Hello,

We build welding cells for small and medium fabrication shops and sell them from our catalogue. We need a six-axis arc welding robot arm on its own pedestal, complete with wire feeder, wire spool and torch. We expect to take 1,200 a year.

It must reach 2,028 mm from its vertical axis to the wrist centre. It carries 8 kg at the tool flange, torch included, with the centre of mass up to 150 mm ahead of the flange and 100 mm off its axis. The base must turn through at least 300° and the wrist must bend 120° either way. We need 180°/s on the first three axes, 360°/s on the other three, and a return to the same point within ±0.1 mm at the flange.

Our positioners need the robot's foot 500 mm above the floor, on four M16 bolts in a 250 mm square. The footing may take 520 mm square of floor. With a full spool, everything together should stay under 280 kg.

Our torches fit a 66 mm flange face with a 45 H7 bore, six M4 on a 56 mm circle and one 6 H7 pin hole. Their cable is 28 mm thick and must not catch on clamps and fixtures. Wire is 1.2 mm on 15 kg basket spools, 300 mm across, and soft wire must feed without stalling. The wire is live, so no welding current may get into the robot's frame.

The cells run two shifts, about 4,000 hours a year, among spatter and grinding dust. Our cabinet supplies 200 V three-phase servo amplifiers and allows 1 kW on average. After a four-week shutdown the robot must still know its position.

If the control loses one of the first three axes at full speed, something mechanical must stop it without cracking the main structure.

Regards,
Cell engineering

The designer's answer:

## What full stretch asks of the joints

The worst static case is the arm at full stretch, with shoulder, elbow and wrist centre on one level and 8 kg at the flange. I estimate 23 kg for the lower arm, 21 for the elbow, 15 for the forearm with its motors, 3 for the wrist head, and 11 for the feeder and its bracket.

- **J3:** (15 × 0.72 + 3 × 1.15 + 8 × 1.38 + 21 × 0.10 − 11 × 0.18) × 9.81 ≈ 250 N·m.
- **J2:** (25.4 + 58 × 0.77 + 23 × 0.33) × 9.81 ≈ 760 N·m.
- **J5:** the load's centre lies 270 mm from the wrist centre, so 8 × 9.81 × 0.27 plus the head's own weight is about 23 N·m.
- **J6:** 8 × 9.81 × 0.10 ≈ 8 N·m.

The reach is split into 150 mm from the vertical axis to the shoulder, 770 mm of lower arm, and a forearm 1,090 mm long that lies 200 mm above J3: 150 + 770 + √(1,090² + 200²) = 2,028 mm.

## Where the torch cable runs

A cable slung outside the forearm is simple, but it swings out whenever the wrist turns, which is where the clamps are. I take it through the middle of J4 and J6 instead. The J4 spindle has a 52 mm bore. In it a guide tube of 35 mm outside and 31 mm inside holds the 28 mm cable. The 5 mm motor leads pass round the tube, inside an acetal liner of 48 mm bore.

The J5 and J6 motors could sit at the elbow and drive through concentric tubes. The 52 mm bore leaves 8.5 mm a side round the guide tube, too little for two drive tubes, their bearings and the leads. So two 150 W motors lie in the wrist housing beside the cable. Their 1.6 kg costs J3 about 14 N·m.

The feeder could stand on the turret, but soft wire would then be pushed round the elbow. Behind the elbow it is close to the torch, and at full stretch it takes about 20 N·m off J3. The spool stays on the turret.

## Six drives

| Axis | Motor | Ratio | Rated / peak at joint | Speed |
|---|---|---|---|---|
| J1 | 2.5 kW | 110 | 490 / 1,225 N·m | 210°/s |
| J2 | 2.5 kW | 121 | 780 / 1,960 N·m | 198°/s |
| J3 | 1 kW | 126 | 245 / 612 N·m | 210°/s |
| J4 | 400 W | 76 | 62 / 180 N·m | 430°/s |
| J5 | 150 W | 80 | 24 / 50 N·m | 430°/s |
| J6 | 150 W | 52 | 10 / 20 N·m | 630°/s |

J1 to J3 use cycloidal reducers, which set the ratings there. J1's reducer is hollow and driven from the side by 31 and 105 teeth, so that the harness can rise through the middle. At full stretch the arm has about 130 kg·m² about J1; 1,225 / 130 gives 9.4 rad/s², or full speed in 0.4 s. I estimate that J2's peak tilts J1's main bearings with 2,230 N·m, so these are ordered for 3,430.

J4 and J5 use a spur pair and a hypoid pair, because a hypoid pinion passes beside the hollow centre. With 65% efficiency in the hypoid stage, J4's motor gives 1.27 × 76 × 0.65 = 63 N·m and J5's gives 0.48 × 80 × 0.65 = 25. The pinions push hard along their axes: 62 / 0.03375 = 1,840 N at J4 and 24 / 0.025 = 960 N at J5. Each therefore runs in a pair of 40° angular contact bearings.

J6's drive crosses J5 on a transfer shaft, turns the corner in a mitre pair and ends in 17 and 83 teeth round the cable. An eccentric sleeve sets the play of that last mesh.

## Castings for 1,200 a year

The arm links are hollow, with bosses and seats on many sides. Welding them from plate would mean many joints and distortion before machining. Die-casting tools are hard to justify at 1,200 a year, and the closed hollows need sand cores anyway. So the links are sand-cast in A356, heat-treated to T6 and milled at the seats.

Iron of the same shape would weigh 2.7 times as much, and J2 has no torque to spare for it. The lower arm has 9 mm walls and is about 108 by 71 mm near its upper end. Even J2's full peak there gives under 40 MPa, where sand-cast A356-T6 bears about 60 in long fatigue.

The base does not move, so it is cast iron. The pedestal is welded from laser-cut S235: a 20 mm floor plate 460 mm square, a tapering column of 6 mm plate and a 15 mm top. The two large motor covers are moulded in ABS, and the smaller guards are folded sheet. The tool flange, spindle and J5 hub are turned from 42CrMo4, and the spur gears are case-hardened 16MnCr5.

## Stopping a runaway

J1, J2 and J3 each run against soft S355 pins with urethane sleeves. A rigid stop would pass the whole blow into the castings; these pins bend and are replaced. They slide out with the joint assembled, once a keeper screw is removed.

Against the motor's push, J2's pin is the tight one. The drive's peak gives 1,960 / 0.115 = 17 kN at 29 mm, or 494 N·m, while a 20 mm neck goes fully plastic at about 20³ / 6 × 335 = 447 N·m, as S355 in bar over 40 mm thick is guaranteed only 335 MPa. A hard push by the motor alone may therefore leave it bent.

Nor would it stop the arm. J1's pin has the same neck, and at full stretch 130 × 3.67² / 2 ≈ 875 J would fold it through 875 / 447 ≈ 2 rad, past a right angle, even with the motor off. All three stops must be sized anew for the arm's energy and the motor's push together, with the arm's weight added on J2 and J3, and the cast seats and lugs, the arm links and the reducers' main bearings checked for the higher force.

## Leads, wire and insulation

The harness is gripped behind the connector panel, makes one loose loop in the base and rises through J1. Its 910 mm take 170° of twist, 187° a metre. Four C cells in a box on the connector panel keep the encoders' turn counts at 1 mA; four weeks use 0.7 Ah.

The live wire is kept off the frame by a plastic spool hub, a 1 kV standoff under the conduit coupling, insulating feet under the feeder, and a laminate adapter and acetal sleeve at the torch.

## Building and servicing it

The pedestal is welded and painted first. The turret with the J1 reducer goes onto the base and is bolted from inside it, and the base is then bolted to the pedestal. J2's reducer, the lower arm, J3's reducer and the elbow follow.

The forearm's 78 mm mouth lets a straight driver reach the screws at its root. The wrist is built and run on a bench. Four holes in its rear wall admit the driver, and the forearm closes them when the wrist is fitted. J1 to J3 have grease inlets and outlets on opposite sides of their reducers; the two hypoid chambers hold oil.

## Check against the brief

- **Reach 2,028 mm:** met.
- **8 kg at the stated offset:** missed narrowly. With the wrist centre level with the elbow and the torch pointing straight on, J3 needs about 250 N·m, 2% over its rated 245 though far under its peak of 612. Bending the elbow doesn't help while the forearm stays level, but with the torch pointing down J3 needs at most about 235. At full stretch J2 needs about 760 of its rated 780, and J5 about 23 of 24. All this is before cables, which may take J2 and J5 over their ratings as well. Moving the feeder won't help J5: the torque that the torch cable adds there must be measured, and a stronger motor fitted if the sum passes 24. Reducer life with long spells at full stretch is to be tested. The feeder must stand further back: each 100 mm takes 11 × 0.10 × 9.81 ≈ 11 N·m off J3 and as much off J2, but needs room behind the elbow. How far is to be worked out with the cables weighed.
- **Base turn 300°:** met, 340°.
- **Wrist bend 120° either way:** met, 140°. Near the ends the torch cable bends more tightly than three diameters, so its life is to be tested.
- **Speeds:** met, 198°/s or more on the first three axes and 430°/s or more on the wrist. J6 cannot hold its full 630°/s while J5 runs at full speed against it, as its motor would need 6,230 rpm; at the motor's 6,000 it still has about 600°/s.
- **±0.1 mm at the flange:** to be tested. The encoders sit on the motors. The 0.02 mm of tooth play in J5's hypoid pair alone lies along the pinion and, like its thrust, acts at 25 mm: it is 0.08 mm at the flange but 0.46 mm at the contact tip, unless weight holds the teeth to one side. The play of J5's spur pair and of the other five drives must be worked out and added to this before release.
- **Foot height, M16 pattern, tool flange and spool:** met as given. The insulating adapter in front of the flange carries the supplied torch on a 74 mm circle, so any other torch mount needs that circle or insulation of its own. Whether the buyer's torches have such insulation is still to be asked; if not, the adapter must carry the flange's own pattern in front.
- **Footing 520 mm:** met, 460 mm.
- **280 kg:** met by estimate, about 250 kg; to be weighed.
- **Cable clear of fixtures:** to be tested. The torch cable runs inside the forearm and under a guard on the wrist, but between the guard and the head it lies open in a bow, over about 240 mm with the wrist straight. The conduit from the spool still swings in a wide loop behind the arm. The space that both sweep must be worked out, and a guard or clip added where fixtures can reach them.
- **Soft wire feeding:** to be tested.
- **Frame insulated:** provided at spool, feeder and torch; to be tested.
- **Two shifts:** to be tested. J4's pinion bearings are estimated at 5,000 h at rated torque and full speed; half that torque gives eight times the life. As 5,000 h is only 15 months here, the mean torque over a welding job has to be worked out.
- **Spatter and dust:** the gear chambers are sealed and the wrist motor bay has a gasket; to be tested.
- **200 V supply, 1 kW on average:** the servos are made for 200 V; the average is to be tested.
- **Position after four weeks:** met, as the cells give up 0.7 Ah of about 7.
- **Runaway stop:** missed by the sums above, as the pins fold before the arm stands still. The new stops are to be tested on all three axes.

## Open points

The model below has neither of these changes yet.

- **Stops on J1 to J3:** they hold up its release.
- **Feeder further back:** to be settled before its bracket is ordered.

design.py (build123d, millimetres) builds the pieces and their assembly, and ends with product, the parts list, where each made piece names the folder of its shop programs. Its other words: bodies: what moves as one, the first standing still; joins: how the copies of a body hold; joints: a tree, each at 0 in the pose drawn; couples: gears, screws, belts and cables; cables: drawn only; order: each copy with the way it comes from, and how far; show: about six seconds of the product at work; stands: false if it is held, hung or bolted down; mounted: what a wall, door or bench holds; yearly: how many are made in a year; spec: the ratings, loads, sizes and flows of such a product; drives: what moves each axis; tools: tool points with their payload; tolerances: datums, sizes and fits that matter, by piece. Part 1 of 6:

FILE: design.py
"""Six-axis hollow-wrist arc welding robot, 2,028 mm reach, 8 kg, on its pedestal with wire feeder, spool and torch."""

import math
from bisect import bisect
from collections import defaultdict
from functools import cache
from itertools import accumulate
from typing import NamedTuple

from build123d import *


# ---------------------------------------------------------------- Sizes

PEDESTAL_H = 500
SHOULDER_X, SHOULDER_Z, LOWER_ARM, ELBOW_RISE, FOREARM, FLANGE_X = 150, 450, 770, 200, 1090, 100
POSE = {"J1": 54, "J2": -16, "J3": -17, "J4": -35, "J5": 64, "J6": 58}
TRAVEL = {"J1": (-170, 170), "J2": (-90, 160), "J3": (-80, 190), "J4": (-190, 190), "J5": (-140, 140), "J6": (-270, 270)}

# Shop allowances and fits, on the diameter
DRAFT, STOCK, BLEND, LEAD, FINE_LEAD = 1.5, 3, 5, 0.5, 0.3
SLIP, MILLED_SLIP, LIGHT_PRESS, PRESS, HARD_PRESS = 0.03, 0.1, 0.012, 0.015, 0.04  # in aluminium a hard press on 100 lasts to 40 K warmer
CUP_PRESS, SOFT_PRESS = {14: 0.025, 20: 0.03, 26: 0.03}, 0.08  # R6 seats for drawn cups in light alloy; acetal liners
JOURNAL_PRESS, RING_SLIP = 0.01, 0.02  # k5 journals of 8 to 15 in their bearings; a G6 seat in which an outer ring floats
SLOT_PLAY, SLOT_TRAVEL, PIN_POSITION = 0.05, 1, 0.03  # dowel slots, across and along; the zone in which dowels and slots lie
SHIM, NIP = 0.5, 0.2  # shims are picked at assembly; a journal ends short by the nip, so that the screws clamp its bearing
CORD, GROOVE_W, GROOVE_DEPTH, GLAND_W = 2, 2.65, 1.6, 3  # O-rings squeezed by 20%, ISO 3601
PITCH = {3: 0.5, 4: 0.7, 5: 0.8, 6: 1, 8: 1.25, 10: 1.5, 12: 1.75, 16: 2}  # ISO 261
CLEAR = {3: 3.4, 4: 4.5, 5: 5.5, 6: 6.6, 8: 9, 10: 11, 16: 18}  # ISO 273
CAP_HEAD = {3: 5.5, 4: 7, 5: 8.5, 6: 10, 8: 13, 10: 16, 16: 24}  # ISO 4762
SINK = {3: 6, 4: 8, 5: 10, 6: 11, 8: 14, 10: 18, 16: 26}
WASHER = {6: (6.4, 12, 1.6), 8: (8.4, 16, 1.6), 16: (17, 30, 3)}  # ISO 7089, 300 HV
KEY = {8: (2, 1), 11: (4, 1.8), 12: (4, 1.8), 14: (5, 2.3), 24: (8, 3.3), 60: (8, 2.5), 66: (6, 2.8)}  # DIN 6885: width, depth in the hub
CLINCH = {4: (5.4, 7.9), 5: (6.4, 8.7)}  # self-clinching nuts: shank, body
PLUG_THREAD, PLUG_PITCH = 10, 1  # DIN 908

# Pedestal
FLOOR_PLATE, FLOOR_T, ANCHOR_SQUARE, ANCHOR_D = 460, 20, 400, 22
TOP_T, SIDE_T, COLUMN_TOP, COLUMN_FOOT = 15, 6, 208, 316
TOOLING_HOLES = [(-70, 0), (70, 0)]  # inside the column; they hold both plates while their edges are chamfered

# Base; the foot takes four M16 on a 250 square
FOOT, FOOT_T, FOOT_BOLTS = 283, 16, 250
BASE_R, BASE_H, BASE_TAPER, BASE_WALL, BASE_CEILING = 140, 212, 4.5, 12, 190
PANEL_X, PANEL_Z, PANEL_W, PANEL_H, PANEL_T = -146, 103, 140, 146, 4
TUBE_D, TUBE_BORE, TUBE_FLANGE, TUBE_FOOT, TUBE_TOP, LINER_T = 50, 44, 60, 200, 342, 2
BLOCK_X, BLOCK_DEEP, BLOCK_LENGTH, BLOCK_Z, BLOCK_FOOT, BLOCK_H = -134, 30, 90, 204, 22, 40  # the J1 stop block

# J1: hollow cycloidal reducer of the RV-50C's torque behind a spur pair; J2's peak tilts its main bearings with 2,230 N m
J1_CASE, J1_CASE_PCD, J1_SPIGOT, J1_CARRIER, J1_CARRIER_PCD, J1_SLEEVE = 224, 202, 182, 176, 125, 60
J1_RACE, J1_CARRIER_Z, J1_GEAR_Z, J1_BEARING_Z, J1_MOTOR_ANGLE = 178, 208, 296, 316, 105
J1_CASE_PIN_ANGLE, J1_CARRIER_PIN_ANGLE = J1_MOTOR_ANGLE + 90, 180

# Turret
TURRET_Z, TURRET_R, TURRET_RIM, TURRET_DOME, MOTOR_PAD_Z = 268, 125, 312, 340, 352
J2_FACE, J2_ROOM_Y, J2_MOTOR_Y, TURRET_BACK, SHOULDER_R = -36, -1, 20, 22, 100
TURRET_REAR, TURRET_COVER_TOP, TURRET_COVER_BOTTOM, TURRET_COVER_Y, COVER_WALL = -143, 592, 318, 198, 3
LEDGE_Y, LEDGE_Z, HOOD_Y = -152, 288, -50
SPOOL_X, SPOOL_Z, SPOOL_PLATE_Y, SPOOL_D, SPOOL_W = 15, 410, 212, 300, 100

# J2: cycloidal reducer of the RV-80N's rating
J2_CASE, J2_CASE_PCD, J2_SPIGOT, J2_CARRIER, CASE_PIN_ANGLE, CARRIER_PIN_ANGLE = 186, 168, 150, 140, 135, 30

# Lower arm; rows are: along the arm, outer face, inner face, half width, fullness
ARM_ROWS = [
    (-98, -128, -79, 98, 6), (4, -150, -79, 98, 6), (80, -178, -84, 86, 6), (170, -201, -124, 68, 6), (260, -204, -132, 60, 6),
    (600, -203, -132, 54, 6), (690, -196, -116, 58, 6), (764, -172, -103, 68, 6), (838, -150, -103, 68, 6),
]
ARM_WALL, ARM_HOLLOW, ARM_CORE_HOLES, ARM_CORE_D, ARM_PLUG_D = 9, (72, 815), (235, 360, 485, 610), 36, 40
J2_HUB_Y, J2_WEB_Y, J2_RECESS, J3_HUB_Y, J3_WEB_Y, ARM_HEAD_Y = -80, -104, 132, -104, -132, -188
DUCT_Y, DUCT_FROM, DUCT_TO, DUCT_SCREWS, DUCT_W, DUCT_H = -206, 170, 606, (205, 570), 46, 36

# J3: cycloidal reducer of the RV-25N's rating
J3_CASE, J3_CASE_PCD, J3_SPIGOT, J3_CARRIER, J3_CARRIER_PCD = 133, 121, 104, 94, 66

# Elbow
J3_FACE, ELBOW_BACK, J3_MOTOR_Y, ELBOW_R = -72, -33, -35, 72
GEARBOX_REAR, GEARBOX_SHOULDER, GEARBOX_FRONT, GEARBOX_HALF, GEARBOX_TOP, NOSE_R = 95, 160, 210, 70, 84, 57
NECK_Y, NECK_Z, DECK_Z, J4_MOTOR_Z, J4_MOTOR_ANGLE, ELBOW_COVER_Y = 65, 93, 86, 64, -42, 126
J4_CHAMBER, J4_BORE, J4_FRONT_JOURNAL, J4_REAR_JOURNAL, J4_PCD = 124, 52, 80, 65, 65
J4_FRONT_BEARING_X, J4_REAR_BEARING_X, J4_RING_X, J4_PINION_X, J4_PINION_Y = 190, 105, 133, 144, 30
J4_HEAD, J4_RING_BORE, J4_THREAD, J4_PITCH, J4_NUT_H, J4_TAIL = 85, 66, 60, 2, 11, 56
GUIDE_TUBE_D, GUIDE_TUBE_WALL, GUIDE_TUBE_FROM = 35, 2, 70
GUIDE_TUBE_PLAY = 0.8  # in the lead guide, where the extruded PA6 tube still turns when it has swollen in damp air

# Forearm, measured along J4 from above J3
FOREARM_ROOT, FOREARM_END, FOREARM_HALF, FOREARM_FLAT, FOREARM_WALL, FOREARM_MOUTH = 214, 660, 46, 28, 6, 78
LID_LENGTH, LID_W, LID_T, LID_MIDDLES, FOREARM_BOLTS = 208, 54, 2, (326, 536), 65
SEAM_X, SEAM_D = sum(LID_MIDDLES) / 2, 5

# Wrist, measured from the wrist centre
WRIST_REAR, WRIST_SEAM, WRIST_MOTOR_X, WRIST_HALF = FOREARM_END - FOREARM, -140, -166, 54
WRIST_FLOOR, WRIST_RIM, WRIST_SIDE, WRIST_WALL, WRIST_EDGE = -20, -80, -108, 5, 16
CASE_INNER, CAP_Y, J5_BEARING_Y, J5_CHAMBER, CAP_PCD, J5_PCD = -58, -101, -63.5, 90, 100, 47
J5_PINION, J6_PINION, WRIST_MOTOR_Z = (-87.5, 22), (-88, -12), 20.5  # y, z
THRUST_PLATE_T = 6  # the retainers of the hypoid pinions; the wrist's lies flush in the gear case
PINION_X = WRIST_SEAM + THRUST_PLATE_T
ROLLER_BORE, ROLLER_D, ROLLER_W = 60, 76, 8  # crossed roller bearings RA6008 of J5 and J6
GASKET_T, GASKET_GAP, END_SEAL_T, END_SEAL_GAP = 1, 0.8, 2, 1.25  # under the wrist cover and at its front end
HEAD_FACE, HEAD_R, HEAD_FRONT, J6_BEARING_X, J6_COVER_PCD, J6_GEAR_PCD = -57, 48, 81, 68, 88, 54
J6_COVER_X, J6_MARK_ANGLE = 90, 45

# Tool flange: face 66, bore 45 H7, six M4 on 56, pin 6 H7
FLANGE_D, FLANGE_BORE, FLANGE_PCD, FLANGE_PIN = 66, 45, 56, 6

# Welding equipment
ADAPTER_D, ADAPTER_X, ADAPTER_PCD = 86, 115, 74
SENSOR_X, NECK_X, NECK_STRAIGHT, NECK_R, NECK_BEND, NECK_END = 160, 322, 112, 90, 45, 24
FEEDER_REAR, FEEDER_FRONT, FEEDER_HALF, FEEDER_TOP, FEEDER_BOTTOM = -362, -72, 85, 66, -90


class Gear(NamedTuple):
    module: float
    teeth: int
    start: float  # the teeth run from start to end along the blank
    end: float
    backlash: float = 0.05  # taken off each tooth

    @property
    def tip(self):
        return self.module * (self.teeth + 2) / 2


class Hypoid(NamedTuple):
    """A threaded pinion that lies across a ring's face. Its tips are under its journal's size, so that it passes its seal and needle bearing."""

    module: float
    starts: int
    teeth: int
    offset: float  # of the pinion's axis from the ring's; negative for a left hand
    tip: float  # the pinion's radius
    depth: float  # to which the teeth engage
    inner: float  # the ring's teeth run from inner to outer
    outer: float
    reach: float  # from the pinion's bearing to the ring's axis
    heel: float  # the thread runs from heel to toe, measured from the ring's axis
    toe: float

    @property
    def ratio(self):
        return self.teeth / self.starts

    @property
    def root(self):
        return self.tip - self.depth - ROOT_CLEAR

    @property
    def lead(self):
        return math.copysign(math.pi * self.module * self.starts, self.offset)

    def half(self, r):
        """Half the thread's thickness along the pinion at a radius; the flanks lean 22 degrees."""
        middle = self.tip - self.depth / 2
        return math.pi * self.module / 4 + (middle - r) * math.tan(math.radians(22)) * math.hypot(1, self.lead / math.tau / middle)


class Mounting(NamedTuple):
    """A hypoid pinion runs in angular bearings that take its thrust, and on its journal in a lip seal and a needle bearing at the thread."""

    bearing: str
    count: int
    size: tuple  # of one bearing: bore, outside, width
    seal: tuple  # journal, outside, width
    needle: tuple
    needle_at: float  # from the mouth of the bearings' seat
    head_way: float  # the bore that the thread passes
    seat: float  # of the spur gear
    nut: int
    washer: float = 0  # its thickness, where the nut is too small to span the gear's bore

    @property
    def length(self):
        return self.count * self.size[2]

    @property
    def tail(self):
        """The thread's length behind the spur gear."""
        return self.washer + 0.7 * self.nut


# Gearing
J1_PINION, J1_WHEEL = Gear(1.5, 31, 27, 43), Gear(1.5, 105, 2, 16)
J4_PINION, J4_WHEEL = Gear(1, 26, 10, 19), Gear(1, 44, 8, 15.5)
J5_MOTOR_PINION, WRIST_PINION, WRIST_WHEEL = Gear(0.8, 20, 10, 18), Gear(0.8, 24, 10, 18), Gear(0.8, 32, 12, 18.5)
WRIST_MOTOR_PINIONS = {"J5 pinion": J5_MOTOR_PINION, "Wrist pinion": WRIST_PINION}
# J6's last pair is ground on its flanks after hardening, and set to 0.02 of play, 2 arc minutes, by its eccentric sleeve
J6_FINAL, J6_WHEEL, ECCENTRIC = Gear(0.8, 17, 55, 65, 0.01), Gear(0.8, 83, 56, 65, 0.01), 0.15
# A pinion's thrust is the joint's torque over module x teeth / 2: rated and peak, 1,840 and 5,330 N at J4, 960 and 2,000 N at J5
J4_HYPOID = Hypoid(1.5, 1, 45, J4_PINION_Y, 9.8, 2.4, 46, 60, ELBOW_RISE - NECK_Z - SHIM, 55, 34)
J5_HYPOID = Hypoid(1, 1, 50, -J5_PINION[1], 6.8, 1.7, 33, 43, -PINION_X - SHIM, 39, 24)
J6_HYPOID = Hypoid(1.3, 5, 40, J6_PINION[1], 4.8, 1.4, 21, 28, -PINION_X - SHIM, 28, 14)
RUN_OUT_R = 3  # from a thread's root up to the journal
MOUNTINGS = {  # the pairs stand back to back; at rated torque and full speed they last 5,000 h at J4 and 7,000 h at J5
    "J4": Mounting("7302", 2, (15, 42, 13), (20, 30, 5), (20, 26, 16), 33, 21, 12, 10),
    "J5": Mounting("7200", 2, (10, 30, 9), (14, 24, 7), (14, 20, 12), 73, 15, 8, 6, WASHER[6][2]),
    "J6": Mounting("30 8", 1, (8, 22, 11), (10, 18, 6), (10, 14, 10), 74, 13.5, 8, 6, WASHER[6][2]),
}
J1_CYCLOID, J2_RATIO, J3_RATIO = 32.54, 121, 126
MITRE_MODULE, MITRE_TEETH, MITRE_FACE = 1.25, 20, 6
ROOT_CLEAR, LAPPED = 0.2, 0.02  # the play of the bought pairs: under their tips, and between their flanks


class Stop(NamedTuple):
    """A soft steel pin with a urethane buffer, which a lug meets. 
    It slides into its seat, where a screw and a wide washer beside it keep it, and is drawn out by the thread in its tip."""

    radius: float  # from the axis
    shank: float
    depth: float
    neck: float
    out: float  # how far it stands out
    buffer: float
    buffer_length: float
    lug: tuple  # the lug's flanks from its middle, toward the low and the high end of the range
    thread: int


# Each neck is weaker than its cast seat and the lug that meets it, so that an overrun bends the pin and cracks neither.
# J1's pin stands far enough out to drop past the base, and the others pass the lower arm's hubs
STOPS = {
    "J1": Stop(142, 40, 42, 20, 40, 26, 20, (9, 9), 8),
    "J2": Stop(115, 40, 42, 20, 40, 30, 20, (26, 10), 8),
    "J3": Stop(85, 32, 28, 15, 29, 30, 14, (14, 14), 6),
}
STOP_ROOT_R = 3  # from a stop pin's neck out to its shank
KEEPER_WASHER, KEEPER_GAP = (6.4, 18, 1.6), 6  # ISO 7093; from the seat's rim to the screw's axis


class Servo(NamedTuple):
    square: float
    flange: float
    pilot: float
    pilot_length: float
    pcd: float
    screw: int
    shaft: float
    shoulder: float  # from the flange to the shaft's shoulder
    tip: float  # and to its end
    end_screw: int
    stator: float  # lengths behind the flange
    brake: float
    encoder: float


SERVO_130 = Servo(130, 12, 110, 5, 145, 8, 24, 12, 55, 6, 100, 35, 32)
SERVO_90 = Servo(90, 9, 80, 4, 100, 6, 14, 6, 30, 5, 92, 30, 28)
SERVO_60 = Servo(60, 7, 50, 3, 70, 5, 11, 3, 22, 4, 66, 26, 22)
SERVO_40 = Servo(40, 4, 30, 2.5, 46, 4, 8, 4, 22, 3, 70, 28, 22)

# ---------------------------------------------------------------- Frames of the links

EX, EY, EZ = Vector(1, 0, 0), Vector(0, 1, 0), Vector(0, 0, 1)
TURRET = Pos(0, 0, PEDESTAL_H)
BASE = TURRET * Rot(0, 0, -POSE["J1"])
ARM = TURRET * Pos(SHOULDER_X, 0, SHOULDER_Z) * Rot(0, POSE["J2"], 0)
ELBOW = ARM * Pos(0, 0, LOWER_ARM) * Rot(0, -POSE["J3"], 0)
FORE = ELBOW * Pos(0, 0, ELBOW_RISE) * Rot(POSE["J4"], 0, 0)
WRIST = FORE * Pos(FOREARM, 0, 0)
HEAD = WRIST * Rot(0, POSE["J5"], 0)
TOOL = HEAD * Rot(POSE["J6"], 0, 0)


def centres(a, b):
    return a.module * (a.teeth + b.teeth) / 2


def polar(r, angle):
    return r * math.cos(math.radians(angle)), r * math.sin(math.radians(angle))


def facing(at, way, toward=None):
    """The plane through a point that looks along way; its x runs toward the given direction, or along the first free axis."""
    way = Vector(way).normalized()
    toward = Vector(toward) if toward is not None else EY if abs(way.X) > 0.7 else EX
    return Plane(origin=at, x_dir=toward - way * toward.dot(way), z_dir=way)


def stand(at, way, toward=None):
    return facing(at, way, toward).location


def ring(at, way, pcd, angles, start=0):
    """Points on a bolt circle: a count of even ones, or a list of angles."""
    angles = [360 * k / angles for k in range(angles)] if isinstance(angles, int) else angles
    return [facing(at, way).from_local_coords((*polar(pcd / 2, start + a), 0)) for a in angles]


def oblong(u0, u1, v0, v1, r):
    return [(u0, v0, r), (u1, v0, r), (u1, v1, r), (u0, v1, r)]


def octagon(half, flat, r):
    side = [(flat, -half), (half, -flat), (half, flat), (flat, half)]
    return [(u, v, r) for u, v in side] + [(-u, -v, r) for u, v in side]


# ---------------------------------------------------------------- Sketches and bodies


def corner_arcs(corners):
    """For each corner (u, v, radius) of an outline: where its arc starts, passes and ends, and its centre."""
    arcs = []
    for before, here, after in zip(corners[-1:] + corners[:-1], corners, corners[1:] + corners[:1]):
        p, r = Vector(*here[:2]), here[2] if len(here) > 2 else 0
        a, b = (Vector(*before[:2]) - p).normalized(), (Vector(*after[:2]) - p).normalized()
        if not r:
            arcs.append((p, p, p, None))
            continue
        half, inward = math.acos(a.dot(b)) / 2, (a + b).normalized()
        centre = p + inward * (r / math.sin(half))
        arcs.append((p + a * (r / math.tan(half)), centre - inward * r, p + b * (r / math.tan(half)), centre))
    return arcs


def outline(corners):
    arcs = corner_arcs(corners)
    with BuildSketch() as sketch:
        with BuildLine():
            for (start, middle, end, centre), following in zip(arcs, arcs[1:] + arcs[:1]):
                if centre is not None:
                    ThreePointArc(start, middle, end)
                if (following[0] - end).length > 1e-6:
                    Line(end, following[0])
        make_face()
    return sketch.face()


def inset(corners, by):
    """An anticlockwise outline moved inward."""
    moved = []
    for before, here, after in zip(corners[-1:] + corners[:-1], corners, corners[1:] + corners[:1]):
        p = Vector(*here[:2])
        a, b = (p - Vector(*before[:2])).normalized(), (Vector(*after[:2]) - p).normalized()
        q = p + EZ.cross(a + b) * (by / (1 + a.dot(b)))
        moved.append((q.X, q.Y, max(here[2] - by * math.copysign(1, a.cross(b).Z), 0)))
    return moved


def slab(axis, corners, start, end, edge=0, draft=DRAFT):
    """An outline in the other two coordinates, drawn along an axis from start to end with draft, its far edge rounded."""
    plane = {"x": Plane.YZ.offset(start), "y": Plane.XZ.offset(-start), "z": Plane.XY.offset(start)}[axis]
    with BuildPart() as part:
        extrude(outline(corners), abs(end - start), taper=draft)
        if edge:
            fillet(part.faces().sort_by(Axis.Z)[-1].edges(), edge)
    solid = part.solid()
    return plane * (solid if (end > start) != (axis == "y") else solid.mirror(Plane.XY))


def pillow(axis, corners, low, parting, high, edge=0, draft=DRAFT):
    """A slab to each side of a parting."""
    return slab(axis, corners, parting, low, edge, draft).fuse(slab(axis, corners, parting, high, edge, draft))


def revolved(profile, at=(0, 0, 0), way=EZ, toward=None):
    """A profile of (radius, height, corner radius) turned about an axis."""
    with BuildPart() as part:
        revolve(Plane.XZ * outline(profile), Axis.Z)
    return facing(at, way, toward) * part.solid()


def rod(d, start, end, at=(0, 0, 0), way=EZ, bore=0):
    return revolved([(bore / 2, start), (d / 2, start), (d / 2, end), (bore / 2, end)], at, way)


def drafted(solid, axis, *bounds):
    """A body that lies in the parting, trimmed to bounds that lean in from it."""
    return solid & pillow(axis, oblong(*bounds, 5), -140, 0, 140)


def chain(start, *steps):
    """Steps (diameter, end) laid end to end."""
    ends = [start, *(end for _, end in steps)]
    return [(d, a, b) for (d, b), a in zip(steps, ends)]


def stepped(outside, inside=(), edge=LEAD):
    """The profile of a turned piece from its steps (diameter, from, to), with a lead-in on every edge that stands out."""
    points = [(d / 2, z) for d, a, b in outside for z in (a, b)]
    points += [(d / 2, z) for d, a, b in inside[::-1] for z in (b, a)] or [(0, outside[-1][2]), (0, outside[0][1])]
    profile = []
    for before, here, after in zip(points[-1:] + points[:-1], points, points[1:] + points[:1]):
        a, b = Vector(*here) - Vector(*before), Vector(*after) - Vector(*here)
        if here[0] and a.cross(b).Z > 0 and min(a.length, b.length) > 2 * edge:
            profile += [tuple(Vector(*here) + way.normalized() * edge)[:2] for way in (-a, b)]
        else:
            profile.append(here)
    return profile


def arm_section(z, y0, y1, half, n):
    """The lower arm's outline at z: a superellipse that leans in from the parting x = 0 by the draft."""
    y, deep, edges = (y0 + y1) / 2, (y1 - y0) / 2, []
    lean = math.tan(math.radians(DRAFT + 0.3)) * half
    turns = [k * math.pi / 400 for k in range(401)]
    rise = [abs(math.sin(t)) ** (2 / n) if 0 < k < 400 else 0 for k, t in enumerate(turns)]
    for wide in (half, -half):
        fine = [Vector(wide * r, y + (deep - lean * r) * math.copysign(abs(math.cos(t)) ** (2 / n), math.cos(t)), z) for t, r in zip(turns, rise)]
        run = [0, *accumulate((b - a).length for a, b in zip(fine, fine[1:]))]
        spots = [(bisect(run, s := run[-1] * k / 16) - 1, s) for k in range(1, 16)]
        points = [fine[0], *(fine[i] + (fine[i + 1] - fine[i]) * ((s - run[i]) / (run[i + 1] - run[i])) for i, s in spots), fine[-1]]
        ways = [Vector(way * wide, -lean, 0).normalized() * (run[-1] / 16) for way in (1, -1)]
        edges.append(Edge.make_spline(points, ways, parameters=list(range(17)), scale=False))
    return Wire(edges)


def even(rows, count):
    """Rows at even steps, on curves that pass through the given ones and never overshoot them."""
    steps = [math.hypot(b[0] - a[0], max(abs(v - u) for u, v in zip(a[1:4], b[1:4]))) for a, b in zip(rows, rows[1:])]
    rates = [[(v - u) / h for u, v in zip(a, b)] for a, b, h in zip(rows, rows[1:], steps)]
    slopes = [rates[0], *([2 * p * q / (p + q) if p * q > 0 else 0 for p, q in zip(a, b)] for a, b in zip(rates, rates[1:])), rates[-1]]
    out = []
    for i in range(count):
        s, k = i * sum(steps) / (count - 1), 0
        while k < len(steps) - 1 and s > steps[k]:
            s, k = s - steps[k], k + 1
        t, h = s / steps[k], steps[k]
        weights = (1 + 2 * t) * (1 - t) ** 2, t * t * (3 - 2 * t), t * (1 - t) ** 2 * h, t * t * (t - 1) * h
        out.append([sum(w * v for w, v in zip(weights, values)) for values in zip(rows[k], rows[k + 1], slopes[k], slopes[k + 1])])
    return out


def barrel_end(row, way):
    """Rows that close an end of the arm round its joint's axis."""
    z, y0, y1, half, n = row
    shares = (0.12, 0.2, 0.3, 0.4, 0.5, 0.6, 0.7, 0.8, 0.87, 0.93, 0.97, 0.99)
    return [(z + way * half * (1 - math.sqrt(1 - f * f)), y0, y1, half * f, n) for f in shares][::way]


def lofted(rows, count):
    return Solid.make_loft([arm_section(*row) for row in even(rows, count)])


# ---------------------------------------------------------------- Machined features; way points out of the work, at the tool


class Flat(NamedTuple):
    """A milled face or pocket floor through a point; corners lie in facing(at, way). An open one has no walls."""

    name: str
    way: Vector
    at: tuple
    corners: list
    above: float = 8
    open: bool = True


class Bore(NamedTuple):
    """Flat-bottomed round seats, cleared from above the face to their depth below it. A fit is fine-bored and has a lead-in."""

    name: str
    way: Vector
    points: list
    d: float
    depth: float
    above: float = 0
    fit: bool = False


class LeadIn(NamedTuple):
    """The chamfer on the far mouth of a seat that is bored through from the other side."""

    name: str
    way: Vector
    points: list
    d: float
    depth: float = 6


class Spigot(NamedTuple):
    """A round pilot that is left standing on a face, which is milled out to the diameter round."""

    name: str
    way: Vector
    at: tuple
    d: float
    height: float
    round: float


class Groove(NamedTuple):
    """The groove in a face for an O-ring of bore d."""

    name: str
    way: Vector
    points: list
    d: float


class BackFace(NamedTuple):
    """A round seat on the far side of a wall, cut by a disc that goes in through the hole in its middle."""

    name: str
    way: Vector
    at: tuple
    d: float
    hole: float
    width: float = 6


class Mark(NamedTuple):
    """A V groove of 90 degrees from one point of a face to another."""

    name: str
    way: Vector
    at: tuple
    to: tuple
    depth: float = 0.4


class Holes(NamedTuple):
    """Drilled ("clear"), tapped ("tap") or reamed ("ream") holes."""

    name: str
    way: Vector
    points: list
    d: float
    depth: float
    kind: str = "tap"
    through: bool = False
    fine: float = 0

    @property
    def pitch(self):
        return self.fine or PITCH[self.d]

    @property
    def drill(self):
        if self.kind == "ream":
            return round(self.d - (0.2 if self.d <= 13 else 0.5), 1)
        return round(self.d - self.pitch + 0.01 if self.kind == "tap" else self.d, 1)

    @property
    def drilled(self):
        return self.depth + (3 * self.pitch if self.kind == "tap" else 1.5)

    def moved(self, by):
        return [Vector(p) + self.way * by for p in self.points]


def clearance(name, way, points, size, depth, sunk=0, above=0):
    """Through holes for screws of a size, with their counterbores or spot faces."""
    holes = [Holes(name, way, points, CLEAR[size], depth, "clear", True)]
    return [Bore(name + " seats", way, points, SINK[size], sunk, above)] * bool(sunk or above) + holes


def plug_hole(name, way, points, depth):
    return Holes(name, way, points, PLUG_THREAD, depth, through=True, fine=PLUG_PITCH)


def grease_way(plug, depth, through=True):
    """A plug's hole, drilled on at its tapping size."""
    return Holes(plug.name + " way", plug.way, plug.points, plug.drill, depth, "clear", through)


def gland(ring):
    """The room for an O-ring that lies round a pilot, at the mouth of its seat."""
    return Bore(ring.name, ring.way, ring.points, ring.d + 2 * GLAND_W, GROOVE_DEPTH)


def clinch_holes(screws):
    return screws._replace(d=CLINCH[screws.d][0], kind="clear")


def stop_seats(joint, way, at, angles, sides):
    """The seats of stop pins round an axis, and the threads of their keepers, which stand by the angles sides from straight outward."""
    stop = STOPS[joint]
    pins = ring(at, way, 2 * stop.radius, angles)
    keepers = [p for pin, angle, side in zip(pins, angles, sides) for p in ring(pin, way, stop.shank + 2 * KEEPER_GAP, [angle + side])]
    return Bore(joint + " stop pin seats", way, pins, stop.shank, stop.depth, fit=True), Holes(joint + " stop pin keepers", way, keepers, 6, 12)


def pinion_seats(joint, way, mouth):
    """The stepped bore of a hypoid pinion, from its mouth to the gear chamber."""
    mount = MOUNTINGS[joint]
    (_, seal_d, seal_w), (_, cup, cup_w) = mount.seal, mount.needle
    floor, cup_end = mount.length + 2 * SHIM, mount.needle_at + cup_w
    steps = {
        "bearing seat": (mount.size[1] - LIGHT_PRESS, floor), "seal seat": (seal_d, floor + seal_w + 1), "way": (seal_d - 0.5, mount.needle_at),
        "needle seat": (cup - CUP_PRESS[cup], cup_end), "head way": (mount.head_way, cup_end + 16),
    }
    return [
        Bore(f"{joint} pinion {name}", way, [mouth - way * a], d, b - a, fit=name.endswith("seat"))
        for name, (d, a, b) in zip(steps, chain(0, *steps.values())) if b > a
    ]


def dowel_holes(name, way, points, d):
    """Reamed for half of a reducer's dowel."""
    return Holes(name, way, points, d, {6: 7, 10: 12}[d], "ream")


def slip_holes(pins, **changes):
    """Dowels are pressed into one piece and slide into the other."""
    return pins._replace(d=pins.d + SLIP, **changes)


def cutters(cut):
    """What a feature takes away."""
    if isinstance(cut, Flat):
        return [facing(cut.at, cut.way) * slab("z", cut.corners, 0, cut.above, draft=0)]
    if isinstance(cut, Mark):
        run, vee = Vector(cut.to) - Vector(cut.at), [(0, -cut.depth), (2 * cut.depth, cut.depth), (-2 * cut.depth, cut.depth)]
        return [facing(cut.at, cut.way, run) * slab("x", vee, 0, run.length, draft=0)]
    r = cut.d / 2
    if isinstance(cut, BackFace):
        return [rod(cut.d, -cut.width, 0, cut.at, cut.way)]
    if isinstance(cut, Spigot):
        top = cut.height + 8
        profile = [(0, cut.height), (r - LEAD, cut.height), (r, cut.height - LEAD), (r, 0), (cut.round / 2, 0), (cut.round / 2, top), (0, top)]
        return [revolved(profile, cut.at, cut.way)]
    if isinstance(cut, LeadIn):
        profile = [(0, -2 * LEAD), (r - LEAD, -2 * LEAD), (r + LEAD, 0), (0, 0)]
    elif isinstance(cut, Groove):
        profile = oblong(r, r + GLAND_W, -GROOVE_DEPTH, 0, 0)
    elif isinstance(cut, Bore):
        mouth = [(r, -LEAD), (r + LEAD, 0)] if cut.fit else [(r, cut.above)]
        profile = [(0, -cut.depth), (r, -cut.depth), *mouth, (0, mouth[-1][1])]
    elif cut.through:
        profile = [(0, -cut.depth - 1), (r, -cut.depth - 1), (r, 1), (0, 1)]
    else:
        core = cut.drill / 2
        point = core / math.tan(math.radians(59))
        profile = [(0, -cut.drilled - point), (core, -cut.drilled), *[(core, -cut.depth), (r, -cut.depth)] * (core < r), (r, 1), (0, 1)]
    tool = revolved(profile)
    return [facing(p, cut.way) * tool for p in cut.points]


def machine(cuts):
    """Takes each feature off the part that is being built."""
    for cut in cuts:
        add(cutters(cut), mode=Mode.SUBTRACT)


def threads(cuts):
    tapped = [cut for cut in cuts if isinstance(cut, Holes) and cut.kind == "tap"]
    return [
        {"male": False, "d": cut.d, "pitch": cut.pitch, "from": list(a), "to": list(b)}
        for cut in tapped
        for a, b in zip(cut.moved(0), cut.moved(-cut.depth))
    ]


# ---------------------------------------------------------------- Sheet metal


class Leaf(NamedTuple):
    """A flat stretch of sheet: anticlockwise corners, holes (u, v, d), windows, and the folds that hang on it."""

    corners: list
    holes: list = []
    windows: list = []
    folds: list = []


class Fold(NamedTuple):
    """A bend on a leaf's edge from a to b; the next leaf has u from b back to a, and v away from the bend."""

    a: tuple
    b: tuple
    angle: float
    leaf: Leaf


class Sheet(NamedTuple):
    """The first leaf lies on the plane and is t thick above it; bends have an inside radius of 1.5 t."""

    plane: Plane
    t: float
    leaf: Leaf

    @property
    def radius(self):
        return 1.5 * self.t


def tab(width, length, r=0, **more):
    return Leaf([(0, 0, 0), (width, 0, 0), (width, length, r), (0, length, r)], **more)


def folded(sheet):
    with BuildPart() as part:
        with BuildSketch():
            add(outline(sheet.leaf.corners))
            for window in sheet.leaf.windows:
                add(outline(window), mode=Mode.SUBTRACT)
            for u, v, d in sheet.leaf.holes:
                with Locations((u, v)):
                    Circle(d / 2, mode=Mode.SUBTRACT)
        extrude(amount=sheet.t)
        for fold in sheet.leaf.folds:
            along = Vector(*fold.a) - Vector(*fold.b)
            edge = Plane(origin=fold.b, x_dir=along, z_dir=EZ)
            pivot = sheet.t + sheet.radius if fold.angle > 0 else -sheet.radius
            end = edge * (Plane.XZ * outline(oblong(0, along.length, 0, sheet.t, 0)))
            revolve(end, Axis(edge.from_local_coords((0, 0, pivot)), along * fold.angle), abs(fold.angle))
            beyond = edge.location * Pos(0, 0, pivot) * Rot(fold.angle, 0, 0) * Pos(0, 0, -pivot)
            add(folded(Sheet(Plane(beyond), sheet.t, fold.leaf)))
    return sheet.plane * part.solid()


def deburred(sheet):
    """The folded sheet with its cut edges broken on both sides."""

    def through(edge):
        return abs(edge.length - sheet.t) < 0.001

    with BuildPart() as part:
        add(folded(sheet))
        cut_faces = part.faces().filter_by(lambda face: any(map(through, face.edges())))
        chamfer(cut_faces.edges().filter_by(through, reverse=True), FINE_LEAD)
    return part.part


def hat(plane, t, length, width, height, brim, screws, holes=()):
    """A top-hat duct whose brims rest on the plane, along its x; screws are stations along the brims."""
    bend = 2.5 * t
    half, flat = width / 2 - bend, brim - 1.5 * t
    sides = []
    for a, b, stations in (((0, -half), (length, -half), [length - s for s in screws]), ((length, half), (0, half), screws)):
        foot = tab(length, flat, 4, holes=[(s, flat - 5, CLEAR[4]) for s in stations])
        rise = height - 2 * bend
        sides.append(Fold(a, b, -90, tab(length, rise, folds=[Fold((length, rise), (0, rise), 90, foot)])))
    return Sheet(plane.offset(height - t), t, Leaf(oblong(0, length, -half, half, 0), list(holes), folds=sides))


# ---------------------------------------------------------------- Gear teeth


def tooth_outline(module, teeth, backlash):
    """Involute teeth of 20 degrees, the first on +x."""
    pitch = module * teeth / 2
    base, root, tip = pitch * math.cos(math.radians(20)), pitch - 1.25 * module, pitch + 1.1 * module

    def half(r):
        involute = lambda a: math.tan(a) - a
        lean = involute(math.radians(20)) - involute(math.acos(min(base / r, 1)))
        return math.degrees((math.pi * module / 2 - backlash) / (2 * pitch) + lean)

    foot = max(root, base)
    with BuildSketch() as sketch:
        with BuildLine():
            for k in range(teeth):
                at, step = 360 * k / teeth, 360 / teeth
                for side in (-1, 1):
                    ThreePointArc(*(polar(r, at + side * half(r)) for r in (foot, pitch, tip)))
                    if foot > root:
                        Line(polar(root, at + side * half(root)), polar(foot, at + side * half(foot)))
                Line(polar(tip, at - half(tip)), polar(tip, at + half(tip)))
                Line(polar(root, at + half(root)), polar(root, at + step - half(root)))
        make_face()
    return sketch.face()


def tooth_gaps(gear):
    with BuildPart() as part:
        with BuildSketch(Plane.XY.offset(gear.start)):
            Circle(gear.tip + 1)
            add(tooth_outline(gear.module, gear.teeth, gear.backlash), mode=Mode.SUBTRACT)
        extrude(amount=gear.end - gear.start)
    return part.part


def keyway(bore, start, end, play=0):
    """The key's room in a hub, on +x; with play, the key itself."""
    width, depth = KEY[bore]
    return slab("z", oblong(bore / 2 - 2, bore / 2 + depth - 10 * play, (play - width) / 2, (width - play) / 2, 0), start, end, draft=0)


# ---------------------------------------------------------------- Pedestal

FOOT_HOLES = [(x * FOOT_BOLTS / 2, y * FOOT_BOLTS / 2) for x in (-1, 1) for y in (-1, 1)]
ANCHORS = [(x * ANCHOR_SQUARE / 2, y * ANCHOR_SQUARE / 2) for x in (-1, 1) for y in (-1, 1)]
COLUMN_H = PEDESTAL_H - FLOOR_T - TOP_T
COLUMN_LEAN = math.atan((COLUMN_FOOT - COLUMN_TOP) / 2 / COLUMN_H)
SIDE_LENGTH = (COLUMN_H - SIDE_T * math.sin(COLUMN_LEAN)) / math.cos(COLUMN_LEAN)
SIDE_FOOT = COLUMN_FOOT / 2 - SIDE_T
SIDE_TOP = SIDE_FOOT - SIDE_LENGTH * math.sin(COLUMN_LEAN)
FLOOR_SHEET = Sheet(
    Plane.XY.offset(-PEDESTAL_H),
    FLOOR_T,
    Leaf(oblong(-FLOOR_PLATE / 2, FLOOR_PLATE / 2, -FLOOR_PLATE / 2, FLOOR_PLATE / 2, 20), [(x, y, ANCHOR_D) for x, y in ANCHORS]),
)
TOP_SHEET = Sheet(
    Plane.XY.offset(-TOP_T),
    TOP_T,
    Leaf(oblong(-FOOT / 2, FOOT / 2, -FOOT / 2, FOOT / 2, 8), [(0, 0, 60), *((x, y, CLEAR[16] - 1) for x, y in FOOT_HOLES)]),
)
SIDE_SHEET = Sheet(Plane.XY, SIDE_T, Leaf([(-SIDE_FOOT, 0), (SIDE_FOOT + SIDE_T, 0), (SIDE_TOP + SIDE_T, SIDE_LENGTH), (-SIDE_TOP, SIDE_LENGTH)]))
FLOOR_TOOLING = Holes("tooling holes", EZ, [(x, y, FLOOR_T - PEDESTAL_H) for x, y in TOOLING_HOLES], CLEAR[6], FLOOR_T, "clear", True)
ANCHOR_MOUTHS = LeadIn("anchor holes", EZ, [(x, y, FLOOR_T - PEDESTAL_H) for x, y in ANCHORS], ANCHOR_D)
TOP_TOOLING = Holes("tooling holes", EZ, [(x, y, 0) for x, y in TOOLING_HOLES], CLEAR[6], TOP_T, "clear", True)


def make_floor_plate():
    with BuildPart() as part:
        add(folded(FLOOR_SHEET))
        chamfer(part.faces().sort_by(Axis.Z)[-1].outer_wire().edges(), LEAD)
        machine([FLOOR_TOOLING, ANCHOR_MOUTHS])
    return part.part


def make_pedestal_side():
    with BuildPart() as part:
        add(deburred(SIDE_SHEET))
    return part.part


def make_pedestal_top():
    with BuildPart() as part:
        add(folded(TOP_SHEET))
        chamfer([edge for face in part.faces().filter_by(Plane.XY) for edge in face.outer_wire().edges()], LEAD)
        machine([TOP_TOOLING])
    return part.part


# ---------------------------------------------------------------- Base

BASE_PLAN = [(-BASE_R, -BASE_R, 105), (BASE_R, -BASE_R, BASE_R - 2), (BASE_R, BASE_R, BASE_R - 2), (-BASE_R, BASE_R, 105)]
PANEL_WINDOW = oblong(14 - PANEL_W / 2, PANEL_W / 2 - 14, PANEL_Z + 12 - PANEL_H / 2, PANEL_Z + PANEL_H / 2 - 12, 12)
PANEL_SCREWS = Holes("panel screws", -EX, [(PANEL_X, y * (PANEL_W / 2 - 7), PANEL_Z + z * (PANEL_H / 2 - 7)) for y in (-1, 1) for z in (-1, 1)], 5, 9)
LOCATING_HOLES = [(x * 132, y * 99) for x in (-1, 1) for y in (-1, 1)]
J1_CARRIER_BOLTS = ring((0, 0, BASE_CEILING), EZ, J1_CARRIER_PCD, 9)
J1_CARRIER_PIN = dowel_holes("carrier pin", EZ, ring((0, 0, J1_CARRIER_Z), EZ, J1_CARRIER_PCD, [J1_CARRIER_PIN_ANGLE]), 10)
BLOCK_BOLTS = Holes("stop block bolts", EZ, [(BLOCK_X, y, BLOCK_Z) for y in (-30, 30)], 10, 22)
BLOCK_REAR, BLOCK_FRONT, BLOCK_TOP = BLOCK_X - BLOCK_DEEP / 2, BLOCK_X + BLOCK_DEEP / 2, BLOCK_Z + BLOCK_H
BLOCK_POCKET = oblong(BLOCK_REAR - 14, BLOCK_FRONT + 7, -(BLOCK_LENGTH + MILLED_SLIP) / 2, (BLOCK_LENGTH + MILLED_SLIP) / 2, 6.2)
J1_CARRIER_RING = Groove("carrier O-ring", EZ, [(0, 0, J1_CARRIER_Z)], 100)
# J1's grease goes in at the turret and down through the reducer; it leaves inside this O-ring, between two carrier bolts
J1_OUTLET_AT, J1_OUTLET_Y = Vector(-10, 41, 198), 122
J1_OUTLET = plug_hole("J1 outlet plug", EY, [(J1_OUTLET_AT.X, J1_OUTLET_Y, J1_OUTLET_AT.Z)], 10)._replace(through=False)
BASE_CUTS = [
    Flat("foot", -EZ, (0, 0, 0), oblong(-160, 150, -150, 150, 0)),
    Flat("datum edge", EY, (0, FOOT / 2 - 1, 0), oblong(-145, 145, -FOOT_T - 4, 5, 0)),
    Bore("plug seat", EY, J1_OUTLET.points, 18, 0, 6),
    J1_OUTLET,
    grease_way(J1_OUTLET, J1_OUTLET_Y - J1_OUTLET_AT.Y, through=False),
    Bore("foot bolt seats", EZ, [(x, y, FOOT_T) for x, y in FOOT_HOLES], 36, 0, 4),
    *clearance("foot bolts", -EZ, [(x, y, 0) for x, y in FOOT_HOLES], 16, FOOT_T + 2),
    Holes("foot locating holes", -EZ, [(x, y, 0) for x, y in LOCATING_HOLES], 8, FOOT_T + 2, "ream", True),
    Bore("carrier seat", EZ, [(0, 0, BASE_H)], J1_CARRIER, BASE_H - J1_CARRIER_Z, fit=True),
    Bore("tube seat", EZ, [(0, 0, J1_CARRIER_Z)], TUBE_FLANGE, J1_CARRIER_Z - TUBE_FOOT, fit=True),
    Bore("harness way", EZ, [(0, 0, TUBE_FOOT)], TUBE_D, 14),
    Bore("carrier bolt seats", -EZ, J1_CARRIER_BOLTS, 22, 0, 3),
    *clearance("carrier bolts", EZ, ring((0, 0, J1_CARRIER_Z), EZ, J1_CARRIER_PCD, 9), 10, J1_CARRIER_Z - BASE_CEILING),
    J1_CARRIER_RING,
    Holes("grease way", EZ, [(J1_OUTLET_AT.X, J1_OUTLET_AT.Y, J1_CARRIER_Z)], 8, J1_CARRIER_Z - J1_OUTLET_AT.Z - 2, "clear"),
    J1_CARRIER_PIN,
    Flat("stop block pocket", EZ, (0, 0, BLOCK_Z), BLOCK_POCKET, BASE_H - BLOCK_Z + 1, False),
    BLOCK_BOLTS,
    Flat("panel face", -EX, (PANEL_X, 0, PANEL_Z), oblong(-85, 85, -90, 110, 0)),
    PANEL_SCREWS,
]


@cache
def base_skin():
    drum = slab("z", BASE_PLAN, 0, BASE_H, 8, BASE_TAPER)
    panel_boss = slab("z", oblong(PANEL_X - 6, -60, -PANEL_W / 2 - 14, PANEL_W / 2 + 14, 12), -STOCK, PANEL_Z + PANEL_H / 2 + 8, 4, 1.2)
    stop_boss = slab("z", oblong(PANEL_X + 0.5, -96, -60, 60, 10), BASE_CEILING - 16, BASE_H, 3)
    with BuildPart() as part:
        add(slab("z", oblong(-FOOT / 2, FOOT / 2, -FOOT / 2, FOOT / 2 + 1, 12), -STOCK, FOOT_T + 2, 2))
        for body in (drum, panel_boss, stop_boss):
            add(body)
            fillet(part.edges(Select.NEW), BLEND)
    return part.part


@cache
def base_room():
    with BuildPart() as part:
        add(slab("z", inset(BASE_PLAN, BASE_WALL), -STOCK - 1, BASE_CEILING - 2, 14, BASE_TAPER))
        add(slab("x", PANEL_WINDOW, -90, PANEL_X - 8, draft=0))
    return part.part


def make_base():
    with BuildPart() as part:
        add(base_skin())
        add(base_room(), mode=Mode.SUBTRACT)
        machine(BASE_CUTS)
    return part.part


BLOCK_SAWN = BLOCK_LENGTH + 2
BLOCK_STEPS = [sorted((side * flank, side * (BLOCK_LENGTH / 2 + 8))) for side, flank in zip((-1, 1), STOPS["J1"].lug)]
BLOCK_CUTS = [
    *(Flat("end", EY * side, (BLOCK_X, side * BLOCK_LENGTH / 2, BLOCK_Z + BLOCK_H / 2), oblong(-24, 24, -24, 24, 0)) for side in (-1, 1)),
    *(
        Flat("step", EZ, (0, 0, BLOCK_Z + BLOCK_FOOT), oblong(BLOCK_REAR - 12, BLOCK_FRONT + 12, *step, 11), BLOCK_H - BLOCK_FOOT, False)
        for step in BLOCK_STEPS
    ),
    *clearance("bolts", EZ, BLOCK_BOLTS.moved(BLOCK_FOOT), 10, BLOCK_FOOT, 10),
    Mark("J1 mark", -EX, (BLOCK_REAR, 0, BLOCK_TOP - 16), (BLOCK_REAR, 0, BLOCK_TOP + 1)),  # under the index plate's notch at J1 = -90
]


def j1_stop_block_bar():
    return slab("y", oblong(BLOCK_REAR, BLOCK_FRONT, BLOCK_Z, BLOCK_TOP, 0), -BLOCK_SAWN / 2, BLOCK_SAWN / 2, draft=0)


def make_j1_stop_block():
    with BuildPart() as part:
        add(j1_stop_block_bar())
        machine(BLOCK_CUTS)
    return part.part


# ---------------------------------------------------------------- Turret

J1_MOTOR = Vector(*polar(centres(J1_PINION, J1_WHEEL), J1_MOTOR_ANGLE), MOTOR_PAD_Z)
J2_MOTOR = Vector(SHOULDER_X, J2_MOTOR_Y, SHOULDER_Z)
J2_CENTRE = Vector(SHOULDER_X, J2_FACE, SHOULDER_Z)
SHOULDER_FRONT, SHOULDER_TOP = SHOULDER_X + SHOULDER_R, SHOULDER_Z + SHOULDER_R

SHOULDER_WALL = [
    (44, TURRET_Z - STOCK, 6), (152, TURRET_Z - STOCK, 12), (SHOULDER_FRONT, 385, 30),
    (SHOULDER_FRONT, SHOULDER_TOP, 45), (50, SHOULDER_TOP, 45), (43, 440, 60),
]
REAR_RIB = [(TURRET_REAR, TURRET_Z - STOCK, 8), (-70, TURRET_Z - STOCK, 8), (-70, 330, 8), (-108, 344, 8), (-112, 375, 8), (TURRET_REAR, 375, 8)]


def end_stops(joint, at, zero):
    """The two pins that the arm's lug, which stands at the angle zero, meets two degrees beyond the range; they bend away from their keepers."""
    stop, (low, high) = STOPS[joint], TRAVEL[joint]
    before, after = (2 + math.degrees(math.asin((flank + stop.buffer / 2) / stop.radius)) for flank in stop.lug)
    return stop_seats(joint, -EY, at, (zero + before - low, zero - after - high), (-115, 115))


J1_CASE_BOLTS = Holes("J1 case bolts", -EZ, ring((0, 0, TURRET_Z), EZ, J1_CASE_PCD, 8, J1_MOTOR_ANGLE + 22.5), 10, 22)
J1_MOTOR_BOLTS = Holes("J1 motor bolts", EZ, ring(J1_MOTOR, EZ, SERVO_130.pcd, 4, 45), 8, 21)
J2_CASE_BOLTS = Holes("J2 case bolts", -EY, ring(J2_CENTRE, -EY, J2_CASE_PCD, 12), 8, 22)
J2_MOTOR_BOLTS = Holes("J2 motor bolts", EY, ring(J2_MOTOR, EY, SERVO_130.pcd, 4, 45), 8, 15)  # they end short of the grease room
J1_CASE_PIN = dowel_holes("J1 case pin", -EZ, ring((0, 0, TURRET_Z), EZ, J1_CASE_PCD, [J1_CASE_PIN_ANGLE]), 10)
J2_CASE_PINS = dowel_holes("J2 case pins", -EY, ring(J2_CENTRE, -EY, J2_CASE_PCD, 2, CASE_PIN_ANGLE), 10)
J1_STOP = stop_seats("J1", -EZ, (0, 0, TURRET_Z), [0], [0])
J2_STOPS = end_stops("J2", J2_CENTRE, 90)
J1_MOTOR_RING = Groove("J1 motor O-ring", EZ, [J1_MOTOR], SERVO_130.pilot)
J2_MOTOR_RING = Groove("J2 motor O-ring", EY, [J2_MOTOR], SERVO_130.pilot)
SPOOL_BOLTS = Holes("spool bracket bolts", -EZ, [(x, 152, TURRET_Z) for x in (-80, -26, 28)], 8, 18)
BACK_PLATE_SCREWS = Holes("back plate screws", EY, [(-124, TURRET_BACK, 364), (62, TURRET_BACK, 505), (68, TURRET_BACK, 380)], 5, 12)
LEDGE_SCREWS = Holes("index plate screws", -EY, [(x, LEDGE_Y, LEDGE_Z) for x in (-40, 20)], 6, 14)
EYEBOLT = Holes("eyebolt", EZ, [(SHOULDER_X + 48, -4, SHOULDER_TOP - 2)], 10, 19)
RIB_HOLES = Holes("equipment holes", EZ, [(-92, y, 333) for y in (-12, -44)], 6, 8)
J1_INLET = plug_hole("J1 inlet plug", -EY, [(0, LEDGE_Y + 1, LEDGE_Z - 4)], 12)
TURRET_PLUGS = [
    J1_INLET,
    plug_hole("J1 vent plug", EZ, [(0, -70, TURRET_DOME - 8)], 17),
    plug_hole("J2 grease plug", EX, [(SHOULDER_FRONT - 2, -6, SHOULDER_Z + 22)], 40),
]
TURRET_CUTS = [
    Flat("underside", -EZ, (0, 0, TURRET_Z), oblong(-150, 188, -180, 160, 0)),
    Bore("J1 spigot seat", -EZ, [(0, 0, TURRET_Z)], J1_SPIGOT, 6, fit=True),
    Bore("bearing face", -EZ, [(0, 0, J1_BEARING_Z)], 96, 0, 5),
    Bore("centre gear bearing", -EZ, [(0, 0, J1_BEARING_Z)], 78 + RING_SLIP, 10.3, fit=True),  # the reducer sets its height
    Bore("bearing relief", -EZ, [(0, 0, J1_BEARING_Z + 10)], 72, 2),
    Bore("tube seal", -EZ, [(0, 0, J1_BEARING_Z + 12)], 62, 7, fit=True),
    Bore("tube way", -EZ, [(0, 0, J1_BEARING_Z + 19)], TUBE_D + 4, 24),
    J1_CASE_BOLTS,
    J1_CASE_PIN,
    *J1_STOP,
    SPOOL_BOLTS,
    Flat(
        "J1 motor pad", EZ, (0, 0, MOTOR_PAD_Z),
        [(-104, -20, 11), (8, -20, 11), (14, 27, 11), (70, 53, 11), (70, 200, 11), (-130, 200, 11), (-104, 26, 11)], 8, False
    ),
    J1_MOTOR_BOLTS,
    gland(J1_MOTOR_RING),
    Bore("J1 motor pilot", EZ, [J1_MOTOR - EZ * GROOVE_DEPTH], SERVO_130.pilot, 10, fit=True),
    Bore("J2 face", -EY, [J2_CENTRE], 242, 0, 6),
    Bore("J2 spigot seat", -EY, [J2_CENTRE], J2_SPIGOT, 22, fit=True),
    Bore("J2 motor pilot", -EY, [(SHOULDER_X, J2_ROOM_Y, SHOULDER_Z)], SERVO_130.pilot, TURRET_BACK + 1 - J2_ROOM_Y, fit=True),
    J2_CASE_BOLTS,
    J2_CASE_PINS,
    Bore("J2 stop faces", -EY, J2_STOPS[0].points, 76, 0, 6),
    *J2_STOPS,
    LEDGE_SCREWS,
    Bore("J2 motor face", EY, [J2_MOTOR], 170, 0, 3),
    gland(J2_MOTOR_RING),
    LeadIn("J2 motor pilot", EY, [J2_MOTOR - EY * GROOVE_DEPTH], SERVO_130.pilot),
    J2_MOTOR_BOLTS,
    BACK_PLATE_SCREWS,
    Bore("eyebolt seat", EZ, EYEBOLT.points, 26, 0, 2),
    EYEBOLT,
    Bore("equipment seats", EZ, RIB_HOLES.points, 13, 0, 8),
    RIB_HOLES,
    *(Bore("plug seat", plug.way, plug.points, 18, 0, 10) for plug in TURRET_PLUGS),
    *TURRET_PLUGS,
    Holes("J1 inlet way", -EY, J1_INLET.points, 8, 66, "clear", True),
]
COVER_LEAN = math.tan(math.radians(DRAFT))
COVER_SCREW_Y = 13  # from the rim of a motor cover


def wall_screws(name, out, spots, rim, depth, through):
    """Tapped holes square to a motor cover's drafted wall; spots (x, z) lie on its inner face at the rim."""
    points = [Vector(x, rim + COVER_SCREW_Y, z) - out * (COVER_SCREW_Y * COVER_LEAN) for x, z in spots]
    return Holes(name, (out + EY * COVER_LEAN).normalized(), points, 4, depth, through=through)


TURRET_LUG_SCREWS = wall_screws("cover screws", EX, [(SHOULDER_FRONT - COVER_WALL, SHOULDER_Z + z) for z in (-42, 42)], TURRET_BACK, 12, True)


@cache
def turret_skin():
    foot = TURRET_Z - STOCK
    platform = [
        (0, foot - 5), (TURRET_R, foot - 5), (TURRET_R, TURRET_RIM - 4, 6), (104, TURRET_RIM, 6), (96, TURRET_DOME - 9, 8),
        (0, TURRET_DOME + 6)
    ]
    with BuildPart() as part:
        add(drafted(revolved(platform), "y", -140, 140, foot - 2.4, 400))
        add(slab("y", SHOULDER_WALL, 0, J2_FACE - STOCK, 4))
        add(slab("y", SHOULDER_WALL, 0, TURRET_BACK))
        add(slab("y", oblong(-102, 50, foot - 2, MOTOR_PAD_Z + 5, 12), 0, 174, 6, 1.1))  # J1 motor pad
        add(slab("y", REAR_RIB, 0, HOOD_Y - 10, 4))
        add(slab("y", REAR_RIB, 0, TURRET_BACK))
        add(slab("y", oblong(-66, 46, foot - 1.6, LEDGE_Z + 20, 9), 0, LEDGE_Y, 3, 1.1))  # clamp ledge
        rear = J2_STOPS[0].points[0]
        add(pillow("y", oblong(rear.X - 32, rear.X + 32, rear.Z - 32, rear.Z + 32, 30), J2_FACE - 2, 0, TURRET_BACK - 1, 2))
        fillet(part.edges(Select.NEW), BLEND)
        add(pillow("y", oblong(96, STOPS["J1"].radius + 36, foot - 1, TURRET_RIM + 3, 8), -34, 0, 34, 6))
        for spot in TURRET_LUG_SCREWS.points:
            lug = oblong(SHOULDER_FRONT - COVER_WALL - 12, SHOULDER_FRONT - COVER_WALL, spot.Z - 9, spot.Z + 9, 3)
            add(slab("y", lug, TURRET_BACK, TURRET_BACK + 22, 2))
    return part.part


@cache
def turret_room():
    chamber = [
        (0, TURRET_Z - 8), (86, TURRET_Z - 8), (86, J1_BEARING_Z + 2, 4), (48, J1_BEARING_Z + 2), (45, J1_BEARING_Z - 2),
        (0, J1_BEARING_Z - 2)
    ]
    pinion_well = [(0, -68), (28, -68, 4), (28, -44, 4), (50, -44, 6), (50, -8, 2), (0, -8)]
    with BuildPart() as part:
        add(revolved(chamber))
        add(revolved(pinion_well, J1_MOTOR))
    return part.part


@cache
def turret_pockets():
    """What the pattern itself leaves hollow: the J2 gear room."""
    return [revolved([(0, J2_ROOM_Y), (70, J2_ROOM_Y, BLEND), (72, J2_FACE - 6), (0, J2_FACE - 6)], (SHOULDER_X, 0, SHOULDER_Z), EY)]


def make_turret():
    with BuildPart() as part:
        add(turret_skin())
        add([turret_room(), *turret_pockets()], mode=Mode.SUBTRACT)
        machine([*TURRET_CUTS, TURRET_LUG_SCREWS])
    return part.part


# ---------------------------------------------------------------- Lower arm

J2_CARRIER_Y, J3_CARRIER_Y = J2_HUB_Y - 4, J3_HUB_Y - 3
J2_CLUSTERS = [(104, (-30, -10, 10, 30)), (72, (-15, 15))]  # bolt circle and angles in each of three clusters


def cluster_bolts(at, way):
    return [p for pcd, angles in J2_CLUSTERS for start in (90, 210, 330) for p in ring(at, way, pcd, angles, start)]


J3_CARRIER_AT = Vector(0, J3_CARRIER_Y, LOWER_ARM)
J3_CARRIER_BOLTS = Holes("J3 carrier bolts", EY, ring(J3_CARRIER_AT, EY, J3_CARRIER_PCD, 6), 10, J3_CARRIER_Y - J3_WEB_Y, through=True)
J2_CARRIER_PINS = dowel_holes("J2 carrier pins", EY, ring((0, J2_CARRIER_Y, 0), -EY, J2_CLUSTERS[0][0], 3, CARRIER_PIN_ANGLE), 10)
J3_CARRIER_PINS = dowel_holes("J3 carrier pins", EY, ring(J3_CARRIER_AT, -EY, J3_CARRIER_PCD, 3, CARRIER_PIN_ANGLE), 10)
J2_LUG, J3_LUG, LUG_HALF = Vector(0, -60, STOPS["J2"].radius), Vector(0, -90, LOWER_ARM - STOPS["J3"].radius), 19  # their tops
ARM_LUGS = {"J2": J2_LUG, "J3": J3_LUG}
J2_CARRIER_RING = Groove("J2 carrier O-ring", EY, [(0, J2_CARRIER_Y, 0)], 37)
J3_CARRIER_RING = Groove("J3 carrier O-ring", EY, [(0, J3_CARRIER_Y, LOWER_ARM)], 80)
CORE_PLUGS = Bore("core holes", EY, [(0, ARM_ROWS[4][2] - 1.5, z) for z in ARM_CORE_HOLES], ARM_PLUG_D, 10, 6)
SADDLE_SCREWS = Holes("saddle screws", -EY, [(0, DUCT_Y, z) for z in DUCT_SCREWS], 4, 14, through=True)
ARM_EARTH = SADDLE_SCREWS._replace(name="earth screw", points=[(15, DUCT_Y, DUCT_SCREWS[0])])
DUCT_BRIM = 16
DUCT_BOLTS = Holes("duct screws", -EY, [(x * (DUCT_W / 2 + DUCT_BRIM - 5), DUCT_Y, z) for x in (-1, 1) for z in DUCT_SCREWS], 4, 16, through=True)
# J3's grease goes in at the elbow, through the reducer, and out by a boss that crosses the hollow to the head's plug
J3_OUTLET = plug_hole("J3 outlet plug", -EY, [(0, ARM_HEAD_Y + 1, LOWER_ARM - 8)], 12)
ARM_PLUGS = [plug_hole("J2 drain plug", -EY, [(0, J2_WEB_Y, 0)], 20), J3_OUTLET]
